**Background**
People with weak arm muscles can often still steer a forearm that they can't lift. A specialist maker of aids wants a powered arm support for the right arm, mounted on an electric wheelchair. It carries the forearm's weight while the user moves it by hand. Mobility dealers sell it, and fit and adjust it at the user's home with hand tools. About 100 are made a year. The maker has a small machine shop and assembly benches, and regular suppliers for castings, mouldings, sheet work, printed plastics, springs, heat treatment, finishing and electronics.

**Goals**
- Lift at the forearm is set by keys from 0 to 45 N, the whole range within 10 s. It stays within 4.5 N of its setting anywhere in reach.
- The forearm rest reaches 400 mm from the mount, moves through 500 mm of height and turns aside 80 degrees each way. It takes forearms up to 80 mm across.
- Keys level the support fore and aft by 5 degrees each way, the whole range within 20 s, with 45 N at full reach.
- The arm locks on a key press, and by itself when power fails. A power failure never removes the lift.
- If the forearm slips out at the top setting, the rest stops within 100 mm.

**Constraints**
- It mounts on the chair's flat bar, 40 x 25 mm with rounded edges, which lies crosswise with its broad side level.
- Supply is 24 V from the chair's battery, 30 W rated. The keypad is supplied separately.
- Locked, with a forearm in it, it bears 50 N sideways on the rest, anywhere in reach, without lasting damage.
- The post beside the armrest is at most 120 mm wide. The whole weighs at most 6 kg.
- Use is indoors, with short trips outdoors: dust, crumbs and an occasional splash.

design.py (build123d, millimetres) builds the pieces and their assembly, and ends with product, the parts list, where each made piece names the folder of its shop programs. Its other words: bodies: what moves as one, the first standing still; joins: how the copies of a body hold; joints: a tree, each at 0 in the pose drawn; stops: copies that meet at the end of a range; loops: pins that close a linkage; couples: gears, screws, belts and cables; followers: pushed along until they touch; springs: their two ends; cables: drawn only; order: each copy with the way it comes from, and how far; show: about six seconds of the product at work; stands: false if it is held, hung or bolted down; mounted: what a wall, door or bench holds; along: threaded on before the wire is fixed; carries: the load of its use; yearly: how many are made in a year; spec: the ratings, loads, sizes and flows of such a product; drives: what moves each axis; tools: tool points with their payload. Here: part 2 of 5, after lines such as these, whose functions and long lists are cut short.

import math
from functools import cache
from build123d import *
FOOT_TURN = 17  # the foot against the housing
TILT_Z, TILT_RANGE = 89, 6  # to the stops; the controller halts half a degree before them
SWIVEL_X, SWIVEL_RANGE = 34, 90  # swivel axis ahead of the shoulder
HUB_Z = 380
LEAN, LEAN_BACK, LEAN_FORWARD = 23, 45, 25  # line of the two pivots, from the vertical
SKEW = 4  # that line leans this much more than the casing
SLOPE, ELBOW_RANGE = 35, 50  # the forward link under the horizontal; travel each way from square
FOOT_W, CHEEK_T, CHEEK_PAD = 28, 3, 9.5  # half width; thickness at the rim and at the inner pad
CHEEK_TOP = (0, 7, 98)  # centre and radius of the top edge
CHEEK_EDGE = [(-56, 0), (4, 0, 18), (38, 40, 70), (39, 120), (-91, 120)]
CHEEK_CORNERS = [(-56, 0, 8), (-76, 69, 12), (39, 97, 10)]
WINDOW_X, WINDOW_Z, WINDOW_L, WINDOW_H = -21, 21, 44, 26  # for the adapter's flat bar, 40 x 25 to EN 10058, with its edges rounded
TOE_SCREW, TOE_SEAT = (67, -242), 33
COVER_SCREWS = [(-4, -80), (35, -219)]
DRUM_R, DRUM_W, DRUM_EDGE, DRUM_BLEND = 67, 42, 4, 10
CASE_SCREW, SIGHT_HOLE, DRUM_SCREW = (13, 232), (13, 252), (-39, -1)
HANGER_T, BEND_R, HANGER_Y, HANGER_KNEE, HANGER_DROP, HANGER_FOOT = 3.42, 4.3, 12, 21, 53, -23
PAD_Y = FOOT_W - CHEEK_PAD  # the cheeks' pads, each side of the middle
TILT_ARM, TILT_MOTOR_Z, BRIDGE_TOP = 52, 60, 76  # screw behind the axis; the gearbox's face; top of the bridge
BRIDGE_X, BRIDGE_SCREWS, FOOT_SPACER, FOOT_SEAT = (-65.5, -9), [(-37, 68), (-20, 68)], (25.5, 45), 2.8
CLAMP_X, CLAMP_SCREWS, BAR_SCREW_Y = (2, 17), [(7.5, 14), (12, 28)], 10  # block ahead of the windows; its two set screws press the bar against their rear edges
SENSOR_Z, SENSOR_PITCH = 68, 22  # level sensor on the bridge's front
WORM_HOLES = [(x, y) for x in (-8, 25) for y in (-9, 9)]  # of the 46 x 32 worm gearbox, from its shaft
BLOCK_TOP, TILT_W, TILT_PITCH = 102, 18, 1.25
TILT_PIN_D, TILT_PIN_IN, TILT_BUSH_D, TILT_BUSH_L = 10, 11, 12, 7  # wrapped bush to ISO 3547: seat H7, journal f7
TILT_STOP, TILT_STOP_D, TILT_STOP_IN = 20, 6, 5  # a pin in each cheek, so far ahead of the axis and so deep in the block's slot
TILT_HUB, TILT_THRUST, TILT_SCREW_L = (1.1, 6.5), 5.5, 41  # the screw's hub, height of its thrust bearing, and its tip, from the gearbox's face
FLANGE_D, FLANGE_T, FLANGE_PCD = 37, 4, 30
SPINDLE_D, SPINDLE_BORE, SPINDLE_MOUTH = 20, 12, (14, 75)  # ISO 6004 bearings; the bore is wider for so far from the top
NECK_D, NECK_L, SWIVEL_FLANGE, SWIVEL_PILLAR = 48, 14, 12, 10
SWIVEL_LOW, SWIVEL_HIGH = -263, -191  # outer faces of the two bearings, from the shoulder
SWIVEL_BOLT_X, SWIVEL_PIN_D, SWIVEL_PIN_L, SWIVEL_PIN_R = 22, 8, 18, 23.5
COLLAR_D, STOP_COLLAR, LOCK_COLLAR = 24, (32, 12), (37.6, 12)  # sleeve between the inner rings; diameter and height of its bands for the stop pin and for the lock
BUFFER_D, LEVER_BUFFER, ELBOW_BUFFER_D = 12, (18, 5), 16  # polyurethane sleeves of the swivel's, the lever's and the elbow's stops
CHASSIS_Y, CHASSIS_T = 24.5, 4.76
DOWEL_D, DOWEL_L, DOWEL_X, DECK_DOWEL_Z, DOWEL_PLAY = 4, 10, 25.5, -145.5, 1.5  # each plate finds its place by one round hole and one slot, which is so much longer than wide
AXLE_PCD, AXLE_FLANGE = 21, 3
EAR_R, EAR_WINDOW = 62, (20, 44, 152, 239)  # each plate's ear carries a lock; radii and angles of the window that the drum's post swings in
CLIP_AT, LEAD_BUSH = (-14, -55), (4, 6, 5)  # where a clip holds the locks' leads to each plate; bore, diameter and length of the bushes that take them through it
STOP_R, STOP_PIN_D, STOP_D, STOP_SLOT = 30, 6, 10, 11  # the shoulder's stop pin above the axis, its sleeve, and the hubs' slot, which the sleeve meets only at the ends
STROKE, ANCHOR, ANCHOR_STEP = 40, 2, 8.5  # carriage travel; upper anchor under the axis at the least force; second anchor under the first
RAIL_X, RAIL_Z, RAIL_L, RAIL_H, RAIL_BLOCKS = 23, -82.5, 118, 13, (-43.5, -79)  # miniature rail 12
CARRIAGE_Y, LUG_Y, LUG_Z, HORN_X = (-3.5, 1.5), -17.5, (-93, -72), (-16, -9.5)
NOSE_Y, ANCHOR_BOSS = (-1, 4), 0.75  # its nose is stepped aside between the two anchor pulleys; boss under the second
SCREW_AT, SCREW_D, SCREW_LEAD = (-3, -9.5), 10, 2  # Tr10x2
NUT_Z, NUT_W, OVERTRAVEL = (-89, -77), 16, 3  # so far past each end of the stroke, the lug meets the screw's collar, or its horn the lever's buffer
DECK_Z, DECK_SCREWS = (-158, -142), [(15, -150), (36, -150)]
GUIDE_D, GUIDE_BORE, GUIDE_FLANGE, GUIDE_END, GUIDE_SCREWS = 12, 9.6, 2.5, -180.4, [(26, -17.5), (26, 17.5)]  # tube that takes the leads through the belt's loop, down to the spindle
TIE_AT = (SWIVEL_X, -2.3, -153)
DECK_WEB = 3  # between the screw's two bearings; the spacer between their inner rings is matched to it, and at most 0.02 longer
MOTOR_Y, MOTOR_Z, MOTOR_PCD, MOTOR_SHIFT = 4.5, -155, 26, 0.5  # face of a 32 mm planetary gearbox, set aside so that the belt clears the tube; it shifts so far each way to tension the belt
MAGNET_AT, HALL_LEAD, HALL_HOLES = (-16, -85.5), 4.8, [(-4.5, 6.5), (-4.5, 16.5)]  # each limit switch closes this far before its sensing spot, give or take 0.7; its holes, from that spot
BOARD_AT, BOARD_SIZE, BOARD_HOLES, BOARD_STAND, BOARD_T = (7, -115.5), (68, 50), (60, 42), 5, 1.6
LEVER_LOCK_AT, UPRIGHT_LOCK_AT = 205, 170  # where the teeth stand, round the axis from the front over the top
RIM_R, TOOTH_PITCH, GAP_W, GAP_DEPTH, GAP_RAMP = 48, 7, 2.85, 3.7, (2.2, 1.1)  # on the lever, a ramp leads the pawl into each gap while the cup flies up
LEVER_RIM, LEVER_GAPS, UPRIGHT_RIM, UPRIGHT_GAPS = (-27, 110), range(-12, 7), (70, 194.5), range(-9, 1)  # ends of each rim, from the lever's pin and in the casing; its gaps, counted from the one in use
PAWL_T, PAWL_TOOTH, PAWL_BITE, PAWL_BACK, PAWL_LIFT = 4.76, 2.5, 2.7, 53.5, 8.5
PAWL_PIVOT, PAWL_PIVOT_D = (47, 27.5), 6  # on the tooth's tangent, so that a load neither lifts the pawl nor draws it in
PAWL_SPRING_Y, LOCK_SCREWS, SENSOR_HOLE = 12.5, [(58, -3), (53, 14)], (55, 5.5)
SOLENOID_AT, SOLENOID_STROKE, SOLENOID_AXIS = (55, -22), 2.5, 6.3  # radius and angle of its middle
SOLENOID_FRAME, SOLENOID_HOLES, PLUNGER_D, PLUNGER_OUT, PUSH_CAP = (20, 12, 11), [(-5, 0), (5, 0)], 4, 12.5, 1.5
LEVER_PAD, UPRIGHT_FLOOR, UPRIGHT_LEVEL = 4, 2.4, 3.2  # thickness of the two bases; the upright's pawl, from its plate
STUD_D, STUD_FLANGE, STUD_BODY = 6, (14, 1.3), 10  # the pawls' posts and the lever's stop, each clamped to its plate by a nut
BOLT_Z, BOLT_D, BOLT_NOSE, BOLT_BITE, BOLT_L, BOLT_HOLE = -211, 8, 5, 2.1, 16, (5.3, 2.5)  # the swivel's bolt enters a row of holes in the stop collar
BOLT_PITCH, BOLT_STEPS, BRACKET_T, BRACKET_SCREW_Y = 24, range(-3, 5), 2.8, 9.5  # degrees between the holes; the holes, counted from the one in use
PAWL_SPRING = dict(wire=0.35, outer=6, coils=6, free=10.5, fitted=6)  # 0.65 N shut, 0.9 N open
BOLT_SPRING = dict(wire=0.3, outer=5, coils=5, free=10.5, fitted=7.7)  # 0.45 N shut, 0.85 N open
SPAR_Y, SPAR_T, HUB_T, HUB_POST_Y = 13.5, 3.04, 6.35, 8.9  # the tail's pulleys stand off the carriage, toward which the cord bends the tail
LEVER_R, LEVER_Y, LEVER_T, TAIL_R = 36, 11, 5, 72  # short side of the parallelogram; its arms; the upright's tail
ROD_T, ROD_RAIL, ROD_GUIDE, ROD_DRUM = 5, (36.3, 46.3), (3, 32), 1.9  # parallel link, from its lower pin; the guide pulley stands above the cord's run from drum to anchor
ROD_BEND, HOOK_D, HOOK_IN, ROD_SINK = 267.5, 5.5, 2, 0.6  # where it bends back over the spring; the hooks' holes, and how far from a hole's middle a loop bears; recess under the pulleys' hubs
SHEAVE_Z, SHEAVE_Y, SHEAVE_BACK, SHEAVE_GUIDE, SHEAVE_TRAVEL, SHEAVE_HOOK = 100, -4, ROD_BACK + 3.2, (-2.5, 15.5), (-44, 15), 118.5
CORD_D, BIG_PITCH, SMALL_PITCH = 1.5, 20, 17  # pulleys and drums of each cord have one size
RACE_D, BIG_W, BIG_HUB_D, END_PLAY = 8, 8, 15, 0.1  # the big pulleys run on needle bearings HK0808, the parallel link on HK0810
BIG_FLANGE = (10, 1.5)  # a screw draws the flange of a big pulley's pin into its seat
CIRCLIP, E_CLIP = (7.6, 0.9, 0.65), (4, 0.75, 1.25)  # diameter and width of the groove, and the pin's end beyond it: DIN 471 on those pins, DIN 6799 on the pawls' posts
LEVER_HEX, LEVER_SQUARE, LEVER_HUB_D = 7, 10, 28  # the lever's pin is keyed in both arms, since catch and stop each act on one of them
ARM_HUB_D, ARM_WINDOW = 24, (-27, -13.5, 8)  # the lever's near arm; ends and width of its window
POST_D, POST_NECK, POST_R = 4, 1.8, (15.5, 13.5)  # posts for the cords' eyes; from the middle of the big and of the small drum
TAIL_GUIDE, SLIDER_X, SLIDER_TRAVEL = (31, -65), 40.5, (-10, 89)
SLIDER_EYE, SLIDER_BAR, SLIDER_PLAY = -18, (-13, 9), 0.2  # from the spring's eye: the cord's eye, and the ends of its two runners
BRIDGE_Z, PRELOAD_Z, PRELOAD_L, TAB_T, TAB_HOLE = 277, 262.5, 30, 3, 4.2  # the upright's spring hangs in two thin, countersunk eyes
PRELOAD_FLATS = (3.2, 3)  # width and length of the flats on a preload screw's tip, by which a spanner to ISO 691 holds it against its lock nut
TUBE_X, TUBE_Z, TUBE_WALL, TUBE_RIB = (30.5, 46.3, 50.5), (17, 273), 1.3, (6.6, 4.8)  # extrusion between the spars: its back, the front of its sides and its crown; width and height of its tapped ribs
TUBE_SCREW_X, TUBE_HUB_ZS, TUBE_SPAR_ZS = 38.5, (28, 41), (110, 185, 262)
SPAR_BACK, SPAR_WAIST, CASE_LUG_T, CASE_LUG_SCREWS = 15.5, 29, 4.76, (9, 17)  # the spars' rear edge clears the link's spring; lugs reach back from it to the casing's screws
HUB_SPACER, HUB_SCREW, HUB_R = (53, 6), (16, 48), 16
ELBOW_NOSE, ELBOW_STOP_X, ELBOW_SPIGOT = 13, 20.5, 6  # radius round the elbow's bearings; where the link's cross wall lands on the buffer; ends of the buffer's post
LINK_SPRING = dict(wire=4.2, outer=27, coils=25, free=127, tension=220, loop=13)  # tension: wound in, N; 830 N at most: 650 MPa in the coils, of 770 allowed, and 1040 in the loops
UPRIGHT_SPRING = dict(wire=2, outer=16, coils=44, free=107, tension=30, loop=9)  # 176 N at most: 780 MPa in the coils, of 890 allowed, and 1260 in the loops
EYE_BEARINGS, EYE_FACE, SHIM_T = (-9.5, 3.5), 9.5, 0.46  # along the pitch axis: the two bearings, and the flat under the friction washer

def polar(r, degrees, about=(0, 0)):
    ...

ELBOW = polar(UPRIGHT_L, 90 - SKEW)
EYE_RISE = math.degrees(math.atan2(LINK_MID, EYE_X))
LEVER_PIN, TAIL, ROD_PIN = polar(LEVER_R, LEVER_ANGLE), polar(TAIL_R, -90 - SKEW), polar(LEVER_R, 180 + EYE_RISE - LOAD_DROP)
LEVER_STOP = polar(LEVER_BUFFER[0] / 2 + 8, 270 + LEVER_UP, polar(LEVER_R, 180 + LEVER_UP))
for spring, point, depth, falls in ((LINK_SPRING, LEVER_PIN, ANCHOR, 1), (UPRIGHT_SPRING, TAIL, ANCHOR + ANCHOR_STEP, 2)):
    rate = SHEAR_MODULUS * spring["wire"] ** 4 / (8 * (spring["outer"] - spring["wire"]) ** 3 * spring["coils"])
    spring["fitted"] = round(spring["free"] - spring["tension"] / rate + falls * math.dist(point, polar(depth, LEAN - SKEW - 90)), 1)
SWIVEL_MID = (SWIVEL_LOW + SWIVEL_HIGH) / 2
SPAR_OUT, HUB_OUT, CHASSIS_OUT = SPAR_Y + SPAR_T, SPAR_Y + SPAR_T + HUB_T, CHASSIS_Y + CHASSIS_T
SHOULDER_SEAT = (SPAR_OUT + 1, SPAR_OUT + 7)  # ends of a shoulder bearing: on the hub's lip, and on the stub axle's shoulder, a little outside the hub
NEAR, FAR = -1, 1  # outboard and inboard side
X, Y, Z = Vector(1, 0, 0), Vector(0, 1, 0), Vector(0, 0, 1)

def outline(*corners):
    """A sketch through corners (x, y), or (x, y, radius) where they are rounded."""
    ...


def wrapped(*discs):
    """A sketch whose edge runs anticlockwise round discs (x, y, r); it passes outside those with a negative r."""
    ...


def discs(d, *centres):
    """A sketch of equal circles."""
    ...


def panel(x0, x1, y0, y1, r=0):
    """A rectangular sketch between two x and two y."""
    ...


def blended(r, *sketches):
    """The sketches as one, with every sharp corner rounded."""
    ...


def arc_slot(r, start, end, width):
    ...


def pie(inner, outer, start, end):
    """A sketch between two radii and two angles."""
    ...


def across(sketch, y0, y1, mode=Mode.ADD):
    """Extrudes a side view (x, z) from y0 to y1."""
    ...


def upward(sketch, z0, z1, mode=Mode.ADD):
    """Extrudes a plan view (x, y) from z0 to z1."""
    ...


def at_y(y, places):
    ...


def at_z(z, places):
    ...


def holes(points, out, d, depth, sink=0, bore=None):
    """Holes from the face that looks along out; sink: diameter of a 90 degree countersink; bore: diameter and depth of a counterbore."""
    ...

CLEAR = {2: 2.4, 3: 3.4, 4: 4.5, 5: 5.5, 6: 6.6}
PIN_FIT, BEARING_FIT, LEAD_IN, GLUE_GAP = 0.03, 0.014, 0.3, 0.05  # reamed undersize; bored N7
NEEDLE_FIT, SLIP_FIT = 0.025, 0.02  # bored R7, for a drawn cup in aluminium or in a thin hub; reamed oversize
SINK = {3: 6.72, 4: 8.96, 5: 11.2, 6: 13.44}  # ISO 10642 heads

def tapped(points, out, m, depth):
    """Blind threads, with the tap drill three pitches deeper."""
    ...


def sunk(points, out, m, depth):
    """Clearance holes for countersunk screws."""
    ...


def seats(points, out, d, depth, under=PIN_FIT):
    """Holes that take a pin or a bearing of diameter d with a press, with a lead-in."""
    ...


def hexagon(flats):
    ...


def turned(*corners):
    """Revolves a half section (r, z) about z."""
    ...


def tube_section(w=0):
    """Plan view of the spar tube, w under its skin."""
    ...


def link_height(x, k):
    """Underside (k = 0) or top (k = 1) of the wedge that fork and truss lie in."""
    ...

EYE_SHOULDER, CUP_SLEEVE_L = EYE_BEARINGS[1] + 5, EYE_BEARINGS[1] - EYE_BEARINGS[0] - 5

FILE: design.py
def make_cup_spacer():
    """Is clamped between inner ring and hanger, and so holds the friction washer at its working height."""
    shim, end = EYE_FACE + SHIM_T - EYE_SHOULDER, HANGER_Y - EYE_SHOULDER
    with BuildPart() as spacer:
        turned((4, 0), (5.2, 0), (5.2, shim + 0.2), (7.5, shim + 0.2), (7.5, shim + WAVE_WASHER_HIGH), (12.7, shim + WAVE_WASHER_HIGH), (13, shim + WAVE_WASHER_HIGH + 0.3), (13, end), (4, end))
    return spacer.part


def make_cup_sleeve():
    """Between the inner rings of the cup's bearings"""
    with BuildPart() as spacer:
        add(sleeve(8.03, 10.4, CUP_SLEEVE_L, 0.2))
    return spacer.part


def make_friction_shim():
    """The face that the friction washer rubs on"""
    with BuildPart() as shim:
        upward(discs(WAVE_WASHER_OD), 0, SHIM_T)
        holes([(0, 0, SHIM_T)], Z, 14, SHIM_T)
    return shim.part


# ================================================================ Foot, tilt and swivel
FOOT_SCREWS = BRIDGE_SCREWS + [FOOT_SPACER] + CLAMP_SCREWS
BAR_SCREWS = [(CLAMP_X[1], side * BAR_SCREW_Y, WINDOW_Z) for side in (NEAR, FAR)]
SENSOR_SCREWS = [(BRIDGE_X[1], side * SENSOR_PITCH / 2, SENSOR_Z) for side in (NEAR, FAR)]
FLANGE_SCREWS = [polar(FLANGE_PCD / 2, a) for a in range(45, 360, 90)]
WORM_SCREWS = [(x - TILT_ARM, y) for x, y in WORM_HOLES]


def cheek(side):
    with BuildSketch() as shape:
        add(discs(2 * CHEEK_TOP[2], CHEEK_TOP[:2]))
        add(outline(*CHEEK_EDGE), mode=Mode.INTERSECT)
        for x, z, r in CHEEK_CORNERS:
            fillet(shape.vertices().sort_by_distance((x, z, 0))[0], r)
        add(panel(WINDOW_X - WINDOW_L / 2, WINDOW_X + WINDOW_L / 2, WINDOW_Z - WINDOW_H / 2, WINDOW_Z + WINDOW_H / 2, 3.5), mode=Mode.SUBTRACT)
    rear, front = BRIDGE_SCREWS
    pad = wrapped((*rear, 6), (*front, 6), (CLAMP_X[0] - 10, 52, -10), (*CLAMP_SCREWS[0], 5.5), (*FOOT_SPACER, 6), (TILT_STOP, TILT_Z, 7), (0, TILT_Z, 11), (-26, 87, -10))
    with BuildPart() as plate:
        across(shape.sketch, side * FOOT_W, side * (FOOT_W - CHEEK_T))
        across(pad, side * FOOT_W, side * PAD_Y)
        seats([(0, side * PAD_Y, TILT_Z)], Y * -side, TILT_BUSH_D, TILT_BUSH_L + 0.5, 0)
        seats([(TILT_STOP, side * PAD_Y, TILT_Z)], Y * -side, TILT_STOP_D, TILT_BUSH_L + 0.5)
    return plate.part


def make_near_cheek():
    with BuildPart() as plate:
        add(cheek(NEAR))
        holes(at_y(-PAD_Y, FOOT_SCREWS), Y, 4.2, 8.6, bore=(5, 7.3))
    return plate.part


def make_far_cheek():
    with BuildPart() as plate:
        add(cheek(FAR))
        holes(at_y(FOOT_W, FOOT_SCREWS), Y, CLEAR[5], CHEEK_PAD, bore=(10, FOOT_SEAT))
    return plate.part


def make_foot_bridge():
    with BuildPart() as bridge:
        upward(panel(*BRIDGE_X, -PAD_Y, PAD_Y, 2), TILT_MOTOR_Z, BRIDGE_TOP)
        seats([(-TILT_ARM, 0, BRIDGE_TOP)], Z, 12, BRIDGE_TOP - TILT_MOTOR_Z, 0)  # the screw's plain bush
        seats([(-TILT_ARM, 0, TILT_MOTOR_Z)], -Z, 18, TILT_HUB[1] + TILT_THRUST, -GLUE_GAP)  # thrust bearing F10-18M
        tapped(SENSOR_SCREWS, X, 3, 5)
        sunk(at_z(BRIDGE_TOP, WORM_SCREWS), Z, 3, 16)
        holes(at_y(PAD_Y, BRIDGE_SCREWS), Y, CLEAR[5], 2 * PAD_Y)
    return bridge.part


def make_foot_clamp():
    """Spaces the cheeks at their windows, and carries the two set screws that clamp the chair's bar"""
    rear, front = CLAMP_X
    (x0, low), (_, high) = CLAMP_SCREWS
    with BuildPart() as block:
        across(outline((rear, low - 4.5, 2), (x0 + 3.5, low - 4.5, 3), (front, low + 2.5, 3), (front, high + 5, 3), (rear, high + 5, 2)), -PAD_Y, PAD_Y)
        holes(at_y(PAD_Y, CLAMP_SCREWS), Y, CLEAR[5], 2 * PAD_Y)
        holes(BAR_SCREWS, X, 6, front - rear)
    return block.part


def sleeve(bore, outer, length, edge=0.3):
    with BuildPart() as part:
        turned((bore / 2, 0), (outer / 2 - edge, 0), (outer / 2, edge), (outer / 2, length - edge), (outer / 2 - edge, length), (bore / 2, length))
    return part.part


def make_foot_spacer():
    with BuildPart() as spacer:
        add(sleeve(CLEAR[5], 9, 2 * PAD_Y))
    return spacer.part


def make_tilt_screw():
    """Its hub lies between the thrust bearing, which takes the arm's forward moment, and a washer on the gearbox's case, which takes the backward one."""
    (low, high), neck, tip = TILT_HUB, BRIDGE_TOP - TILT_MOTOR_Z + 0.5, TILT_SCREW_L
    with BuildPart() as screw:
        turned((0, low), (6.8, low), (7, low + 0.2), (7, high), (4.99, high), (4.99, neck - 0.4), (4.6, neck), (3.1, neck), (3.1, neck + 2.5), (4, neck + 2.5), (4, tip - 0.8), (3.2, tip), (0, tip))
        holes([(0, 0, low)], -Z, 6, 13.4)  # the gearmotor's shaft
        holes([(-7, 0, (low + high) / 2)], -X, 3, 5)
    return screw.part


def make_tilt_pin():
    """Pressed into the tilt block; its journal is f7."""
    r, end = TILT_PIN_D / 2, TILT_PIN_IN + TILT_BUSH_L
    with BuildPart() as pin:
        turned((0, 0), (r - 0.4, 0), (r, 0.4), (r, TILT_PIN_IN - 0.5), (r - 0.01, TILT_PIN_IN), (r - 0.01, end - 0.6), (r - 0.4, end), (0, end))
    return pin.part


def make_tilt_nut():
    with BuildPart() as nut:
        turned((0, -12.5), (2.6, -12.5), (2.98, -12.1), (2.98, -7), (6, -7), (6, 7), (2.98, 7), (2.98, 12.1), (2.6, 12.5), (0, 12.5))
        holes([(0, 7, 0)], Y, 8, 14)
    return nut.part


def make_tilt_block():
    end = -TILT_ARM - 6
    profile = outline((end, TILT_Z - 6, 2), (-22, TILT_Z - 6, 6), (-15, 79, 4), (22, 79, 4), (21, 63, 2), (26, 63, 2), (31, 84, 40), (29, BLOCK_TOP, 2), (-29, BLOCK_TOP, 2), (-29, TILT_Z + 6, 3.5), (end, TILT_Z + 6, 2))
    with BuildPart() as block:
        across(profile, -TILT_W, TILT_W)
        across(wrapped((end - 5, TILT_Z, 3), (1 - TILT_ARM, TILT_Z, 3)), -TILT_W, TILT_W, Mode.SUBTRACT)  # slot of the nut's trunnions
        upward(panel(end - 8, 8 - TILT_ARM, -7.2, 7.2, 3.5), 70, BLOCK_TOP, Mode.SUBTRACT)
        holes([(0, 0, BLOCK_TOP)], Z, SPINDLE_BORE, 25, bore=(16, 4.5))  # cable way and the spindle's pilot
        tapped(at_z(BLOCK_TOP, FLANGE_SCREWS), Z, 4, 10)
        for side in (NEAR, FAR):
            seats([(0, side * TILT_W, TILT_Z)], Y * side, TILT_PIN_D, TILT_W)
            across(Pos(0, TILT_Z) * arc_slot(TILT_STOP, -TILT_RANGE, TILT_RANGE, TILT_STOP_D + 0.1), side * TILT_W, side * (PAD_Y - TILT_STOP_IN - 0.5), Mode.SUBTRACT)  # its ends are the tilt's stops
    return block.part


DOWEL_IN = DOWEL_L - CHASSIS_T + 0.6
SPINDLE_SEATS = [HUB_Z + z - BLOCK_TOP for z in (SWIVEL_LOW, SWIVEL_HIGH)]
SWIVEL_ZS = (SWIVEL_LOW + NECK_L + SWIVEL_FLANGE / 2, SWIVEL_HIGH - NECK_L - SWIVEL_FLANGE / 2)
SWIVEL_END, SWIVEL_GAP = SWIVEL_BOLT_X + 5, SWIVEL_HIGH - SWIVEL_LOW - 24  # half the housing's length; between the bearings
BOLT_WAYS = [180 - FOOT_TURN + k * BOLT_PITCH for k in BOLT_STEPS]
DOWEL_ZS = {NEAR: (*SWIVEL_ZS, DECK_DOWEL_Z), FAR: (SWIVEL_ZS[0], DECK_DOWEL_Z)}  # each plate's second dowel lies in its slot


def make_spindle():
    (low, high), r = SPINDLE_SEATS, SPINDLE_D / 2
    with BuildPart() as spindle:
        turned((SPINDLE_BORE / 2, -4), (7.6, -4), (7.98, -3.6), (7.98, 0), (FLANGE_D / 2, 0), (FLANGE_D / 2, FLANGE_T - 0.5), (FLANGE_D / 2 - 0.5, FLANGE_T), (11.3, FLANGE_T), (11.3, low), (r, low),
               (r, high), (r - 0.7, high), (r - 0.7, high + 1.6), (r, high + 1.6), (r, high + 9.4), (r - 0.6, high + 10), (SPINDLE_BORE / 2, high + 10))  # M20 x 1 at the top
        holes([(0, 0, high + 10)], Z, *SPINDLE_MOUTH, sink=SPINDLE_MOUTH[0] + 1)
        holes([(-r, 0, (low + high) / 2)], -X, SWIVEL_PIN_D + 0.2, r)
        holes(at_z(FLANGE_T, FLANGE_SCREWS), Z, CLEAR[4], FLANGE_T)
    return spindle.part


def make_stop_collar():
    """The spindle's nut clamps it between the inner rings. It carries the stop pin, and the holes of the swivel's lock."""
    (outer, high), (rim, band), lock = STOP_COLLAR, LOCK_COLLAR, BOLT_Z - SWIVEL_MID
    with BuildPart() as collar:
        add(Pos(0, 0, -SWIVEL_GAP / 2) * sleeve(SPINDLE_D + 0.03, COLLAR_D, SWIVEL_GAP))
        add(Pos(0, 0, -high / 2) * sleeve(COLLAR_D - 1, outer, high / 2 + lock))
        add(Pos(0, 0, lock - band / 2) * sleeve(COLLAR_D - 1, rim, band))
        holes([(-outer / 2, 0, 0)], -X, SWIVEL_PIN_D - PIN_FIT, outer / 2)
        for angle in BOLT_WAYS:
            holes([(*polar(rim / 2, angle), lock)], (*polar(1, angle), 0), *BOLT_HOLE)
    return collar.part


def make_swivel_housing():
    """Holds both bearings. The two pillars between its flanges stop the spindle's pin, before the cable can twist too far."""
    low, high, end = SWIVEL_LOW + NECK_L, SWIVEL_HIGH - NECK_L, SWIVEL_END
    with BuildPart() as housing:
        upward(discs(NECK_D), SWIVEL_LOW, SWIVEL_HIGH)
        upward(panel(-end, end, -CHASSIS_Y, CHASSIS_Y, 2), low, high)
        for rear, front in ((-2 * end, BUFFER_D / 2), (BUFFER_D / 2 + SWIVEL_PILLAR, 2 * end)):
            across(panel(rear, front, low + SWIVEL_FLANGE, high - SWIVEL_FLANGE, 6.6), -CHASSIS_Y, CHASSIS_Y, Mode.SUBTRACT)
        holes([(0, 0, SWIVEL_HIGH)], Z, 38, SWIVEL_HIGH - SWIVEL_LOW)
        for z, out in ((SWIVEL_LOW, -Z), (SWIVEL_HIGH, Z)):
            seats([(0, 0, z)], out, 42, 12, BEARING_FIT)  # ISO 6004 bearings
        for side in (NEAR, FAR):
            tapped([(x, side * CHASSIS_Y, z) for x in (-SWIVEL_BOLT_X, SWIVEL_BOLT_X) for z in SWIVEL_ZS], Y * side, 4, 9)
            seats([(DOWEL_X - SWIVEL_X, side * CHASSIS_Y, z) for z in DOWEL_ZS[side][:-1]], Y * side, DOWEL_D, DOWEL_IN)
            tapped([(-end, side * BRACKET_SCREW_Y, BOLT_Z)], -X, 3, 6)
        seats([(-end, 0, BOLT_Z)], -X, BOLT_D, end / 2, 0)
    return housing.part


# ================================================================ Chassis and force drive
AXLE_SCREWS = [polar(AXLE_PCD / 2, a) for a in (-90, 30, 150)]
RAIL_SCREWS = [(RAIL_X, RAIL_Z + 25 * k) for k in range(-2, 3)]
BLOCK_SCREWS = [(RAIL_X + x, z + k) for z in RAIL_BLOCKS for x in (-10, 10) for k in (-7.5, 7.5)]
SWIVEL_SCREWS = [(SWIVEL_X + x, z) for z in SWIVEL_ZS for x in (-SWIVEL_BOLT_X, SWIVEL_BOLT_X)]
BOARD_SCREWS = [(BOARD_AT[0] + x * BOARD_HOLES[0] / 2, BOARD_AT[1] + z * BOARD_HOLES[1] / 2) for x in (-1, 1) for z in (-1, 1)]
HALLS = [(MAGNET_AT[0], MAGNET_AT[1] + HALL_LEAD, -1), (MAGNET_AT[0], MAGNET_AT[1] - STROKE - HALL_LEAD, 1)]  # sensing spot, and the way that the case lies from it
HALL_SCREWS = [(x + aside, z + k * along) for x, z, k in HALLS for aside, along in HALL_HOLES]
BELT_C = 64.47  # centre distance of the 195 mm belt
MOTOR_AT = (SCREW_AT[0] + math.sqrt(BELT_C**2 - (MOTOR_Y - SCREW_AT[1]) ** 2), MOTOR_Y)
MOTOR_SCREWS = [polar(MOTOR_PCD / 2, a, MOTOR_AT) for a in range(45, 360, 90)]
SCREW_COLLAR, SCREW_SHOULDER, SCREW_TIP = LUG_Z[0] - STROKE - OVERTRAVEL, DECK_Z[0] + 14 + DECK_WEB, NUT_Z[1] + OVERTRAVEL + 1
CLIP_HOLE, SOLENOID = 10, Pos(polar(*SOLENOID_AT)) * Rot(0, 0, 90 + SOLENOID_AT[1])  # from a clip's lead to its screw; the solenoid's place in a lock
CLIP_SCREW, LEAD_HOLE = (CLIP_AT[0] + CLIP_HOLE, CLIP_AT[1]), (-16, 3)  # the solenoid's lead passes through the plate behind it


def in_lock(side, *places):
    """Places (x, y) of that side's lock, in the side view of the housing."""
    angle = LEVER_LOCK_AT if side == FAR else UPRIGHT_LOCK_AT
    return [polar(side * y, angle + 90, polar(x, angle)) for x, y in places]


def by_solenoid(*places):
    """Places (x, y) of the solenoid, in its lock."""
    return [tuple((SOLENOID * Pos(at)).position)[:2] for at in places]

def chassis_plate(side):
    y, out, wider = side * CHASSIS_Y, Y * -side, 9 * (side == FAR)  # without the rail, two windows are wider
    crown = [(-19, 42, -11), (*in_lock(NEAR, PAWL_PIVOT)[0], 8.5)] if side == NEAR else [(-22, 44, -15), (-51, 17, 9)]
    shape = wrapped((0, STOP_R, 8), *crown, (0, 0, EAR_R), (-23, -66, -7), (-22, -80.5, 7), (-22, -138, 7), (-20, -175, -22), (12, -243, 5.5), (TOE_SCREW[0], -242.5, 6), (56, -209, 6),
                    (62, -170, -18), (36, -95, 7), (26, -32, 7))
    windows = [blended(4, pie(*EAR_WINDOW)), panel(3, 15 + wider, -68, -24 - wider, 5.9), panel(-15, 15 + wider, -139, -90, 6), outline((2, -159, 5), (36, -159, 5), (36, -181, 5), (28, -202, 5), (14, -202, 5)), panel(19, 54, -237, -226, 5)]
    first, second, *others = [(DOWEL_X, z) for z in DOWEL_ZS[side]]
    with BuildSketch() as slot:
        with Locations(second):
            SlotCenterToCenter(DOWEL_PLAY, DOWEL_D + SLIP_FIT, 90)
    with BuildPart() as plate:
        across(shape, y, side * CHASSIS_OUT)
        across(slot.sketch, y, side * CHASSIS_OUT, Mode.SUBTRACT)
        chamfer(plate.faces().sort_by(Axis(out * 0, out))[-1].inner_wires()[0].edges(), LEAD_IN)
        for window in windows:
            across(window, y, side * CHASSIS_OUT, Mode.SUBTRACT)
        seats(at_y(y, [first, *others]), out, DOWEL_D, CHASSIS_T, -SLIP_FIT)
        for places, d in (([(0, 0)], 14), ([(0, STOP_R)], STOP_PIN_D - PIN_FIT), (COVER_SCREWS + [TOE_SCREW, CLIP_SCREW], 4), (DECK_SCREWS + SWIVEL_SCREWS, CLEAR[4]), (AXLE_SCREWS + in_lock(side, *LOCK_SCREWS), 3),
                          (in_lock(side, *by_solenoid(*SOLENOID_HOLES)), CLEAR[2])):
            holes(at_y(y, places), out, d, CHASSIS_T)
        seats(at_y(y, in_lock(side, PAWL_PIVOT)), out, STUD_D, CHASSIS_T, -SLIP_FIT)
        holes(at_y(y, in_lock(side, *by_solenoid(LEAD_HOLE))), out, LEAD_BUSH[1], CHASSIS_T)
    return plate.part


def make_near_plate():
    """Carries the rail, the limit switches, the lever's stop and the upright's lock."""
    with BuildPart() as plate:
        add(chassis_plate(NEAR))
        for places, d in ((RAIL_SCREWS, CLEAR[4]), (HALL_SCREWS, 3)):
            holes(at_y(-CHASSIS_Y, places), Y, d, CHASSIS_T)
        seats(at_y(-CHASSIS_Y, [LEVER_STOP]), Y, STUD_D, CHASSIS_T, -SLIP_FIT)
    return plate.part


def make_far_plate():
    """Carries the lever's lock, and the board, which four screws free from outside."""
    with BuildPart() as plate:
        add(chassis_plate(FAR))
        for places, d in ((BOARD_SCREWS, CLEAR[3]), (in_lock(FAR, SENSOR_HOLE), LEAD_BUSH[1])):
            holes(at_y(CHASSIS_Y, places), -Y, d, CHASSIS_T)
    return plate.part


STUD_NECK, STUD_END = -CHASSIS_T - 1.5, -CHASSIS_T - 7.8  # where a stud's thread begins, and its tip


def stud(shoulder):
    """Half section of a post, from the tip of its stud, over the flange that lies on the plate, up to its shoulder."""
    r, (flange, high), body = STUD_D / 2, STUD_FLANGE, STUD_BODY / 2
    return [(0, STUD_END), (r - 0.6, STUD_END), (r, STUD_END + 0.6), (r, STUD_NECK), (r - 0.7, STUD_NECK), (r - 0.7, 0.1 - CHASSIS_T), (r, 0.1 - CHASSIS_T), (r, 0), (flange / 2, 0), (flange / 2, high), (body, high, 0.4), (body, shoulder)]


def make_lever_stop():
    """Keeps the lever's pulleys off the carriage when the upright leans back with the cup raised."""
    end = CHASSIS_Y - LEVER_Y
    with BuildPart() as post:
        turned(*stud(end - LEVER_BUFFER[1]), (4, end - LEVER_BUFFER[1]), (4, end - 0.4), (3.6, end), (0, end))
    return post.part


def make_stub_axle():
    hub, lever, end = SHOULDER_SEAT[1] - CHASSIS_OUT, LEVER_Y + LEVER_T - CHASSIS_OUT, DRUM_W + 1.5 - CHASSIS_OUT
    with BuildPart() as axle:
        turned((0, lever - 5), (4.6, lever - 5), (5, lever - 4.6), (5, lever), (5.7, lever), (6, lever + 0.3), (6, hub), (6.7, hub), (6.99, hub + 0.3), (6.99, 0), (14, 0), (14, AXLE_FLANGE - 0.4), (13.6, AXLE_FLANGE),
               (6, AXLE_FLANGE), (6, end - 0.5), (5.5, end), (0, end))  # seats of a 6800 and a 6901
        tapped([(0, 0, end)], Z, 5, 10)
        holes(at_z(AXLE_FLANGE, AXLE_SCREWS), Z, CLEAR[3], AXLE_FLANGE)
    return axle.part


def make_drive_deck():
    low, top = DECK_Z
    with BuildPart() as deck:
        upward(wrapped((-13, 5 - CHASSIS_Y, 5), (41, 5 - CHASSIS_Y, 5), (*MOTOR_AT, 19.5), (41, CHASSIS_Y - 5, 5), (13, CHASSIS_Y - 5, 5), (-2, 14, -8), (-11, -5, 7)), low, top)
        upward(panel(13, 40, -12, 12, 6.5), low, top, Mode.SUBTRACT)  # cable way
        holes(at_z(top, [SCREW_AT]), Z, 18, top - low)
        for z, out, depth in ((top, Z, top - low - 7 - DECK_WEB), (low, -Z, 7)):
            seats(at_z(z, [SCREW_AT]), out, 22, depth, BEARING_FIT)  # ISO 708 angular contact bearings, back to back
        holes(at_z(top, [MOTOR_AT]), Z, 16 + 2 * MOTOR_SHIFT, top - low, bore=(33 + 2 * MOTOR_SHIFT, top - MOTOR_Z))
        holes(at_z(low, MOTOR_SCREWS), -Z, 3 + 2 * MOTOR_SHIFT, 4)
        tapped(at_z(low, GUIDE_SCREWS), -Z, 4, 6.6)
        for side in (NEAR, FAR):
            tapped(at_y(side * CHASSIS_Y, DECK_SCREWS), Y * side, 4, 8.5)
            seats([(DOWEL_X, side * CHASSIS_Y, DECK_DOWEL_Z)], Y * side, DOWEL_D, DOWEL_IN)
    return deck.part


def make_cable_guide():
    """Keeps the leads off the belt. They are tied to its tongue, so that the swivel twists them and not their plugs."""
    low, middle, (x, y, z) = DECK_Z[0], (SWIVEL_X, 0), TIE_AT
    with BuildSketch() as tongue:
        add(discs(TIE_BUNDLE, (x, y)))
        add(panel(x - 2.8, x + 2.8, y - TIE_BUNDLE, y), mode=Mode.INTERSECT)
    with BuildPart() as guide:
        upward(wrapped((*GUIDE_SCREWS[0], 4.5), (*middle, 8), (*GUIDE_SCREWS[1], 4.5)), low, low - GUIDE_FLANGE)
        upward(discs(GUIDE_D, middle), low, GUIDE_END)
        upward(tongue.sketch, low, z + TIE_W)
        holes([(*middle, GUIDE_END)], -Z, GUIDE_BORE, z + TIE_W - GUIDE_END, sink=GUIDE_BORE + 0.8)
        holes(at_z(low, GUIDE_SCREWS), Z, CLEAR[4], GUIDE_FLANGE)
    return guide.part


def pin_seat(at, face, back):
    """Seat of a big pulley's pin in a near face, with the screw's countersink in the back."""
    seats(at_y(face, [at]), -Y, *BIG_FLANGE, 0)
    sunk(at_y(back, [at]), Y, 4, back - face)


def make_carriage():
    """Carries both cords' anchor pulleys and the nut."""
    (near, far), spine, (low, top) = CARRIAGE_Y, RAIL_H - CHASSIS_Y, LUG_Z
    crest, head = LEVER_STOP[1] - LEVER_BUFFER[0] / 2 - OVERTRAVEL, RAIL_BLOCKS[0] + 12
    horn = outline((HORN_X[1], low), (HORN_X[1], crest), (HORN_X[0], crest), (HORN_X[0], top + 2), (-21, top - 4), (-21, low))
    with BuildPart() as carriage:
        across(blended(3, wrapped((0, -ANCHOR, 7), (0, low + 7, 7), (34, low + 3, 3), (34, head - 3, 3)), panel(HORN_X[1], 0, low, crest), horn), near, far)
        across(blended(3, panel(9, 37, low, head), panel(HORN_X[0], 12, low, top), horn), near, spine)
        across(blended(3, panel(HORN_X[0], 8.5, low, top), horn), spine, LUG_Y)
        across(wrapped((0, -ANCHOR, 7), (0, -ANCHOR - ANCHOR_STEP, 7)), far, NOSE_Y[1])
        across(discs(8.2, (0, -ANCHOR - ANCHOR_STEP)), far, NOSE_Y[1] + ANCHOR_BOSS)
        across(discs(BIG_PITCH + 3, (0, -ANCHOR)), near, NOSE_Y[0], Mode.SUBTRACT)
        across(panel(RAIL_X - 5, RAIL_X + 5, low + 6, head - 6.5, 4.9), far, spine, Mode.SUBTRACT)
        across(panel(SCREW_AT[0] - NUT_W / 2 - 0.1, SCREW_AT[0] + NUT_W / 2 + 0.1, NUT_Z[0], NUT_Z[1] + 0.1, 2.5), LUG_Y, SCREW_AT[1] + NUT_W / 2 + 0.2, Mode.SUBTRACT)
        pin_seat((0, -ANCHOR), *NOSE_Y)
        holes([(0, NOSE_Y[1], -ANCHOR)], -Y, SINK[4], ANCHOR_BOSS)
        holes([(0, NOSE_Y[1] + ANCHOR_BOSS, -ANCHOR - ANCHOR_STEP)], Y, 6 - PIN_FIT, 10)
        holes(at_y(far, BLOCK_SCREWS), Y, CLEAR[3], far - spine, bore=(6, 4))
        holes(at_y(LUG_Y, [MAGNET_AT]), -Y, 6.1, 3)
        holes(at_z(low, [SCREW_AT]), -Z, 10.5, top - low + 3)
    return carriage.part


def make_force_nut():
    with BuildPart() as nut:
        across(panel(-NUT_W / 2, NUT_W / 2, *NUT_Z, 2.6), -NUT_W / 2, NUT_W / 2)
        holes([(0, 0, NUT_Z[1])], Z, SCREW_D, 12)
    return nut.part


def make_lead_screw():
    r, top, collar, deck = SCREW_D / 2, SCREW_TIP, SCREW_COLLAR, SCREW_SHOULDER
    end = DECK_Z[0] - 22.7
    with BuildPart() as screw:
        turned((0, top), (r - 1.2, top), (r, top - 1.2), (r, collar + 3), (3.6, collar + 3), (3.6, collar), (6.1, collar), (6.1, deck), (4, deck), (4, end + 0.4), (3.6, end), (2.3, end), (2.3, end - 2), (3, end - 2),
               (3, end - 9.4), (2.4, end - 10), (0, end - 10))
    return screw.part


def make_board():
    with BuildPart() as board:
        upward(panel(-BOARD_SIZE[0] / 2, BOARD_SIZE[0] / 2, -BOARD_SIZE[1] / 2, BOARD_SIZE[1] / 2), 0, BOARD_T)
        with Locations((0, 0, BOARD_T)), GridLocations(*BOARD_HOLES, 2, 2):
            Hole(1.6)
    return board.part


# ================================================================ Locks
LEVER_LEVEL = CHASSIS_Y - LEVER_Y - PAWL_T  # the lever's pawl, from its plate
SPRING_SEAT, TOOTH_SENSOR = PAWL_BACK + PAWL_SPRING["fitted"], (6, 10, 3)  # the sensor's size; it looks at the side of the lever's teeth, across half a millimetre
TOOTH_SENSOR_AT = (RIM_R, 0, LEVER_LEVEL - 0.5 - TOOTH_SENSOR[2])
BOLT_TIP = BOLT_BITE - LOCK_COLLAR[0] / 2  # along x, from the swivel axis
BOLT_SOLENOID = BOLT_TIP - BOLT_L - BOLT_SPRING["fitted"] - SOLENOID_FRAME[0] / 2
PLUNGER_EYE = SOLENOID_FRAME[0] / 2 + PLUNGER_OUT - 2.2  # from the solenoid's middle


def gaps(first, counts, ramp=None):
    """The gaps of a toothed rim, counted from the one at the angle first."""
    root, w, out = RIM_R - GAP_DEPTH, GAP_W / 2, RIM_R + 1
    flank = [(out, w + ramp[0]), (RIM_R, w + ramp[0]), (RIM_R - ramp[1], w)] if ramp else [(out, w)]
    gap = outline((root, w, 1.4), (root, -w, 1.4), (out, -w), *flank)
    with BuildSketch() as sketch:
        with Locations(*[Rot(0, 0, first + k * TOOTH_PITCH) for k in counts]):
            add(gap)
    return sketch.sketch


def make_pawl():
    """The solenoid's cap slides on the flat of its nose."""
    (x, y), tip, w, cap = PAWL_PIVOT, RIM_R - PAWL_BITE, PAWL_TOOTH / 2, SOLENOID_FRAME[0] / 2 + PUSH_CAP
    nose = by_solenoid((cap, 5.5), (cap, -1.8), (cap + 2, -1.8))
    with BuildSketch() as shape:
        add(outline((x - 5, y - 3), (tip + 1, 0), *nose, (PAWL_BACK, -2), (PAWL_BACK, y - 7), (x + 5.3, y + 1)))
        Circle(RIM_R + 0.5, mode=Mode.SUBTRACT)
        add(discs(10.8, PAWL_PIVOT))
        add(outline((RIM_R + 1, w), (tip + 0.5, w), (tip, w - 1), (tip, -w), (RIM_R + 1, -w)))
        add(panel(PAWL_BACK - 1, PAWL_BACK + 1.5, PAWL_SPRING_Y - 1, PAWL_SPRING_Y + 1))  # enters the spring
    with BuildPart() as pawl:
        extrude(shape.sketch, PAWL_T)
        holes([(x, y, PAWL_T)], Z, PAWL_PIVOT_D, PAWL_T)
    return pawl.part


def clip_groove(r, z, root, width, beyond):
    """Half section of a pin's end, from the groove of its clip at z."""
    top, end = z + width, z + width + beyond
    return [(r, z), (root / 2, z), (root / 2, top), (r, top), (r, end - 0.2), (r - 0.2, end), (0, end)]


def pawl_post(level):
    r = PAWL_PIVOT_D / 2 - 0.03
    with BuildPart() as post:
        turned(*stud(level - END_PLAY), (r, level - END_PLAY), *clip_groove(r, level + PAWL_T + END_PLAY, *E_CLIP))
    return post.part


def make_lever_post():
    with BuildPart() as post:
        add(pawl_post(LEVER_LEVEL))
    return post.part


def make_upright_post():
    with BuildPart() as post:
        add(pawl_post(UPRIGHT_LEVEL))
    return post.part


def lock_base(start, floor, level):
    """Seat of a pawl's spring, on a floor that begins at the angle start. Its peg ends the pawl's lift."""
    middle, y = level + PAWL_T / 2, PAWL_SPRING_Y
    with BuildPart() as base:
        upward(pie(RIM_R + 0.8, EAR_R + 1.3, start, 20), 0, floor)
        upward(panel(SPRING_SEAT, SPRING_SEAT + 5, y - 7, y + 3.4), 0, middle + 3.4)
        upward(discs(2 * EAR_R + 2.6), 0, CHASSIS_Y, Mode.INTERSECT)
        extrude(Plane.YZ.offset(SPRING_SEAT) * discs(4.8, (y, middle)), 2.2, dir=-X)
        sunk(at_z(floor, LOCK_SCREWS), Z, 3, floor)
    return base.part


def make_upright_lock_base():
    with BuildPart() as base:
        add(lock_base(-9, UPRIGHT_FLOOR, UPRIGHT_LEVEL))
    return base.part


def make_lever_lock_base():
    """It also lifts the solenoid to the pawl, and holds the tooth sensor."""
    (x, _, z), (deep, wide, _) = TOOTH_SENSOR_AT, TOOTH_SENSOR
    with BuildPart() as base:
        add(lock_base(-33, LEVER_PAD, LEVER_LEVEL))
        upward(panel(x - deep / 2, x + deep / 2 + 1.5, -wide / 2 - 1.5, wide / 2 + 1.5), 0, z + 1)
        upward(panel(x - deep, x + deep / 2 + GLUE_GAP, -wide / 2 - GLUE_GAP, wide / 2 + GLUE_GAP), z, z + 1, Mode.SUBTRACT)
        holes(at_z(LEVER_PAD, by_solenoid(*SOLENOID_HOLES)), Z, CLEAR[2], LEVER_PAD)
        holes(at_z(LEVER_PAD, [SENSOR_HOLE]), Z, 4, LEVER_PAD)
    return base.part


def make_swivel_bolt():
    """The solenoid's plunger floats in its socket, on a cross pin."""
    r, nose, neck = BOLT_D / 2 - 0.03, BOLT_NOSE / 2, BOLT_BITE + 0.3
    with BuildPart() as bolt:
        turned((0, 0), (nose - 0.2, 0), (nose, 0.2), (nose, neck, 0.4), (r - 0.4, neck), (r, neck + 0.4), (r, BOLT_L), (0, BOLT_L))
        holes([(0, 0, BOLT_L)], Z, PLUNGER_D + 0.4, PLUNGER_OUT - BOLT_SPRING["fitted"] + 0.5)
        holes([(0, r, BOLT_TIP - BOLT_SOLENOID - PLUNGER_EYE)], Y, 1.8, BOLT_D)
    return bolt.part


def make_bolt_bracket():
    """Carries the swivel's solenoid behind the swivel housing."""
    face, top, wide = -SWIVEL_END, BOLT_Z - SOLENOID_AXIS, BRACKET_SCREW_Y + 4
    with BuildPart() as bracket:
        extrude(Plane.YZ.offset(face) * panel(-wide, wide, top - BRACKET_T, BOLT_Z + BOLT_D / 2 + 2.5, 2), BRACKET_T, dir=-X)
        upward(outline((face, -wide + 2), (face, wide - 2), (BOLT_SOLENOID - 9, 6, 2), (BOLT_SOLENOID - 9, -6, 2)), top, top - BRACKET_T)
        holes([(face, 0, BOLT_Z)], X, BOLT_D + 2, BRACKET_T)
        holes([(face, side * BRACKET_SCREW_Y, BOLT_Z) for side in (NEAR, FAR)], X, CLEAR[3], BRACKET_T)
        holes([(BOLT_SOLENOID + x, y, top) for x, y in SOLENOID_HOLES], Z, CLEAR[2], BRACKET_T)
    return bracket.part


def make_pawl_spring():
    return coil(PAWL_SPRING)


def make_bolt_spring():
    return coil(BOLT_SPRING)


# ================================================================ Upright, lever and balancers
EYE_POST, TAIL_POST = polar(POST_R[0], 205), polar(POST_R[1], 180, TAIL)
TAIL_FLANGE, ELBOW_SEAT = HUB_POST_Y + 0.3 + POST_NECK, SPAR_Y - 7.5
CASE_LUG_HOLES = [(CASE_SCREW[0] + x, CASE_SCREW[1]) for x in CASE_LUG_SCREWS]
STOP_SEAT = (ELBOW_STOP_X, link_height(ELBOW_STOP_X, 0) - ELBOW_BUFFER_D / 2)  # the elbow's buffer, in the link, with the link fully down
ELBOW_STOP_R, STOP_WAY = math.hypot(*STOP_SEAT), math.degrees(math.atan2(STOP_SEAT[1], STOP_SEAT[0]))
ELBOW_STOP = polar(ELBOW_STOP_R, STOP_WAY - ELBOW_RANGE - EYE_RISE - SKEW, ELBOW)
SLIDER_Z = PRELOAD_Z - UPRIGHT_SPRING["fitted"] - 2 * HOOK_IN  # the middle of its upper eye
GROOVE_X = (TUBE_X[0] + TUBE_WALL, TUBE_SCREW_X - TUBE_RIB[0] / 2)  # the slider's runners lie between the tube's back and its ribs
SLIDER_STOPS = [(sum(GROOVE_X) / 2, SLIDER_Z + bar + travel + k) for bar, travel, k in zip(SLIDER_BAR, SLIDER_TRAVEL, (-1.5, 1.5))]
TUBE_HUB_SCREWS, TUBE_SPAR_SCREWS = [[(TUBE_SCREW_X, z) for z in zs] for zs in (TUBE_HUB_ZS, TUBE_SPAR_ZS)]
SHEAVE_PIN = (sum(ROD_RAIL) / 2, SHEAVE_Z + sum(SHEAVE_GUIDE) / 2)  # runs in a groove in the back of the parallel link, whose ends stop it
ROD_HOOK = SHEAVE_HOOK + LINK_SPRING["fitted"] + 2 * HOOK_IN
KEEPER = (ROD_RAIL[0] - 3.3, SHEAVE_Z + SHEAVE_GUIDE[1] - 3.1)


def hub_cheek(side, shape):
    """The upright's root, with its bearing and stop slot."""
    short = math.degrees((STOP_SLOT - STOP_D - 0.1) / 2 / STOP_R)
    with BuildPart() as plate:
        across(shape, side * SPAR_OUT, side * HUB_OUT)
        across(arc_slot(STOP_R, 90 - LEAN_BACK - SKEW + short, 90 + LEAN_FORWARD - SKEW - short, STOP_SLOT), side * SPAR_OUT, side * HUB_OUT, Mode.SUBTRACT)
        holes([(0, side * HUB_OUT, 0)], Y * side, 18, HUB_T)
        seats([(0, side * HUB_OUT, 0)], Y * side, 24, HUB_OUT - SHOULDER_SEAT[0], BEARING_FIT)  # ISO 6901 bearing
        holes(at_y(side * HUB_OUT, [(34, 7)]), Y * side, 14, HUB_T)
        sunk(at_y(side * HUB_OUT, [HUB_SPACER, *TUBE_HUB_SCREWS]), Y * side, 4, HUB_T)
        holes(at_y(side * HUB_OUT, [HUB_SCREW]), Y * side, 4, HUB_T)
        holes(at_y(side * HUB_OUT, [DRUM_SCREW]), Y * side, 3, HUB_T)
    return plate.part


HUB_FRONT = [(*HUB_SPACER, 7), (*TUBE_HUB_SCREWS[1], 6.5), (*HUB_SCREW, 7)]


def make_near_hub():
    """Its toothed rim takes the upright's pawl."""
    end = UPRIGHT_RIM[1]
    with BuildSketch() as shape:
        add(wrapped((0, 0, HUB_R), *HUB_FRONT))
        add(pie(0, RIM_R, *UPRIGHT_RIM))
        for corner, r in ((polar(RIM_R, 82), 4), (polar(HUB_R, end), 6), (polar(RIM_R, end), 0.5)):
            fillet(shape.vertices().sort_by_distance((*corner, 0))[0], r)
        add(gaps(UPRIGHT_LOCK_AT + LEAN - SKEW, UPRIGHT_GAPS), mode=Mode.SUBTRACT)
        add(arc_slot(28, 142, 166, 16), mode=Mode.SUBTRACT)
    with BuildPart() as hub:
        add(hub_cheek(NEAR, shape.sketch))
    return hub.part


def make_far_hub():
    """Its tail is notched for the post of the lever's pawl."""
    post = polar(math.hypot(*PAWL_PIVOT), LEVER_LOCK_AT + math.degrees(math.atan2(PAWL_PIVOT[1], PAWL_PIVOT[0])) + LEAN_FORWARD - SKEW)
    shape = wrapped(*HUB_FRONT, (*polar(STOP_R, 111), 9), (*DRUM_SCREW, 5), (-20, -20, -8), (*post, -STUD_BODY / 2 - 2), (*TAIL_POST, 4.5), (*TAIL, 10), (*TAIL_GUIDE, 5.5), (36, -15, -6))
    with BuildPart() as hub:
        add(hub_cheek(FAR, shape))
        for window in (outline((0, -22, 4.9), (4, -58, 4.9), (26, -56, 4.9), (22, -19, 4.9)), arc_slot(24, 150, 178, 13)):
            across(window, SPAR_OUT, HUB_OUT, Mode.SUBTRACT)
        across(wrapped((*TAIL_POST, 4), (*TAIL, SMALL_PITCH / 2 + 1)), SPAR_OUT, TAIL_FLANGE)
        across(discs(SMALL_PITCH - CORD_D, TAIL), SPAR_OUT, HUB_POST_Y + 0.3)  # the cord's fixed drum
        across(discs(10, TAIL_GUIDE), SPAR_OUT, HUB_POST_Y + 0.3)
        across(discs(8.2, TAIL, TAIL_GUIDE), SPAR_OUT, HUB_POST_Y)
        holes(at_y(HUB_OUT, [TAIL, TAIL_GUIDE]), Y, 6 - PIN_FIT, 16)
        seats(at_y(TAIL_FLANGE, [TAIL_POST]), -Y, POST_D, HUB_OUT - TAIL_FLANGE)
    return hub.part


def spar(side):
    shape = wrapped((*HUB_SPACER, 6), (55.6, 43, -10), (39.5, 150, 6), (*ELBOW_STOP, 5.4), (*ELBOW, 12.5), (SPAR_BACK - 20, 262, -20), (SPAR_BACK + 10, 228, 10), (SPAR_WAIST - 40, 175, -40), (SPAR_WAIST - 60, 125, -60), (*HUB_SCREW, 7), (36, 12, 6))
    with BuildPart() as plate:
        across(shape, side * SPAR_Y, side * SPAR_OUT)
        for places, d in (([ELBOW], 10.5), ([HUB_SPACER, *TUBE_HUB_SCREWS], CLEAR[4]), ([ELBOW_STOP], ELBOW_SPIGOT - PIN_FIT)):
            holes(at_y(side * SPAR_OUT, places), Y * side, d, SPAR_T)
        sunk(at_y(side * SPAR_OUT, TUBE_SPAR_SCREWS), Y * side, 4, SPAR_T)
        sunk(at_y(side * SPAR_OUT, [(TUBE_SCREW_X, BRIDGE_Z)]), Y * side, 3, SPAR_T)
        sunk(at_y(side * SPAR_Y, CASE_LUG_HOLES), Y * -side, 3, SPAR_T)
        sunk(at_y(side * SPAR_Y, [HUB_SCREW]), Y * -side, 4, SPAR_T)
    return plate.part


def make_near_spar():
    with BuildPart() as plate:
        add(spar(NEAR))
        holes(at_y(-SPAR_OUT, SLIDER_STOPS), -Y, 3 - PIN_FIT, SPAR_T)
    return plate.part


def make_far_spar():
    with BuildPart() as plate:
        add(spar(FAR))
    return plate.part


def tube_profile():
    wide, high = TUBE_RIB
    with BuildSketch() as bore:
        add(tube_section(TUBE_WALL))
        for side in (NEAR, FAR):
            add(panel(TUBE_SCREW_X - wide / 2, TUBE_SCREW_X + wide / 2, side * (SPAR_Y - high), side * SPAR_Y), mode=Mode.SUBTRACT)
    with BuildSketch() as profile:
        add(tube_section())
        add(blended(0.5, bore.sketch), mode=Mode.SUBTRACT)
    return profile.sketch


def make_spar_tube():
    """Joins the spars into a closed section, which takes the cup's twist. The upright's spring and its slider run inside."""
    with BuildPart() as tube:
        upward(tube_profile(), *TUBE_Z)
        for side in (NEAR, FAR):
            holes(at_y(side * SPAR_Y, TUBE_HUB_SCREWS + TUBE_SPAR_SCREWS), Y * side, 4, TUBE_RIB[1])
        holes(at_y(-SPAR_Y, SLIDER_STOPS), -Y, CLEAR[3], 2 * TUBE_WALL)
    return tube.part


def make_hub_spacer():
    with BuildPart() as spacer:
        add(sleeve(4, 9, 2 * SPAR_Y))
    return spacer.part


def make_stop_spacer():
    """Post of the elbow's buffer: its ends are pressed into the spars, and bear the stop's load in shear."""
    r = ELBOW_SPIGOT / 2
    half = [(0, SPAR_OUT), (r - 0.3, SPAR_OUT), (r, SPAR_OUT - 0.3), (r, SPAR_Y), (3.8, SPAR_Y), (4, SPAR_Y - 0.2)]
    with BuildPart() as spacer:
        turned(*half, *[(x, -z) for x, z in half[::-1]])
    return spacer.part


def make_casing_lug():
    with BuildPart() as lug:
        upward(wrapped((0, 0, 6), (CASE_LUG_SCREWS[1], 0, 4.5)), -CASE_LUG_T / 2, CASE_LUG_T / 2)
        holes([(0, 0, CASE_LUG_T / 2)], Z, 5, CASE_LUG_T)
        holes([(x, 0, CASE_LUG_T / 2) for x in CASE_LUG_SCREWS], Z, 3, CASE_LUG_T)
    return lug.part

def make_spring_bridge():
    with BuildPart() as bridge:
        upward(panel(-6, 5, -SPAR_Y, SPAR_Y, 1), -4, 4)
        holes([(0, 0, 4)], Z, 5.2, 8)
        for side in (NEAR, FAR):
            tapped([(TUBE_SCREW_X - SLIDER_X, side * SPAR_Y, 0)], Y * side, 3, 8)
    return bridge.part


def make_preload_screw():
    """An eye on an M5 shank, which sets a preload by 4 mm each way: one takes the upright spring's hook, the other the forward link's cord."""
    flats, length = PRELOAD_FLATS
    with BuildPart() as screw:
        turned((0, -5), (3.5, -5), (4, -4.5), (4, 5), (1.9, 5), (1.9, 6.6), (2.5, 6.6), (2.5, PRELOAD_L - 0.6), (1.9, PRELOAD_L), (0, PRELOAD_L))
        for side in (-1, 1):
            upward(panel(side * TAB_T / 2, side * 5, -5, 5), -5, 3.5, Mode.SUBTRACT)
            upward(panel(side * flats / 2, side * 5, -5, 5), PRELOAD_L - length, PRELOAD_L, Mode.SUBTRACT)
            holes([(side * TAB_T / 2, 0, 0)], X * side, TAB_HOLE, TAB_T, sink=TAB_HOLE + 1)
    return screw.part


def make_slider():
    """Joins the upright's spring to its cord. Its runners slide in the spar tube, one each side of the spring."""
    (low, high), (rear, front), half = SLIDER_BAR, [x - SLIDER_X for x in GROOVE_X], SPAR_Y - TUBE_WALL - 2 * SLIDER_PLAY
    eyes, top, gap = (0, SLIDER_EYE), SLIDER_EYE - low, UPRIGHT_SPRING["outer"] / 2 + SLIDER_PLAY
    runners = outline((-half, low, 1), (half, low, 1), (half, high, 1), (gap, high, 1), (gap, top, 1.8), (-gap, top, 1.8), (-gap, high, 1), (-half, high, 1))
    with BuildPart() as slider:
        extrude(Plane.YZ * wrapped(*[(0, z, 4.5) for z in eyes]), TAB_T / 2, both=True)
        extrude(Plane.YZ * panel(-4.5, 4.5, low, top), -rear - SLIDER_PLAY, dir=-X)
        extrude(Plane.YZ.offset(rear + SLIDER_PLAY) * runners, front - rear - 2 * SLIDER_PLAY, dir=X)
        for side in (-1, 1):
            holes([(side * TAB_T / 2, 0, z) for z in eyes], X * side, TAB_HOLE, TAB_T, sink=TAB_HOLE + 1)
    return slider.part


def make_lever_arm():
    """The lever's near side, which meets the stop. It is of tempered steel, since its hexagon takes the blows of catch and stop."""
    start, end, width = ARM_WINDOW
    with BuildPart() as arm:
        upward(blended(8, discs(ARM_HUB_D), wrapped((0, 0, 8), (-LEVER_R, 0, 8))), 0, LEVER_T)
        upward(panel(start, end, -width / 2, width / 2, width / 2 - 0.1), 0, LEVER_T, Mode.SUBTRACT)
        upward(discs(BIG_HUB_D, (-LEVER_R, 0)), 0, LEVER_T + 0.5)
        seats([(0, 0, LEVER_T)], Z, 19, LEVER_T, BEARING_FIT)  # ISO 6800 bearing
        upward(Pos(-LEVER_R, 0) * hexagon(LEVER_HEX), 0, LEVER_T + 0.5, Mode.SUBTRACT)
    return arm.part


def lever_square(play=0):
    half = (LEVER_SQUARE - play) / 2
    return panel(-half, half, -half, half, 2)
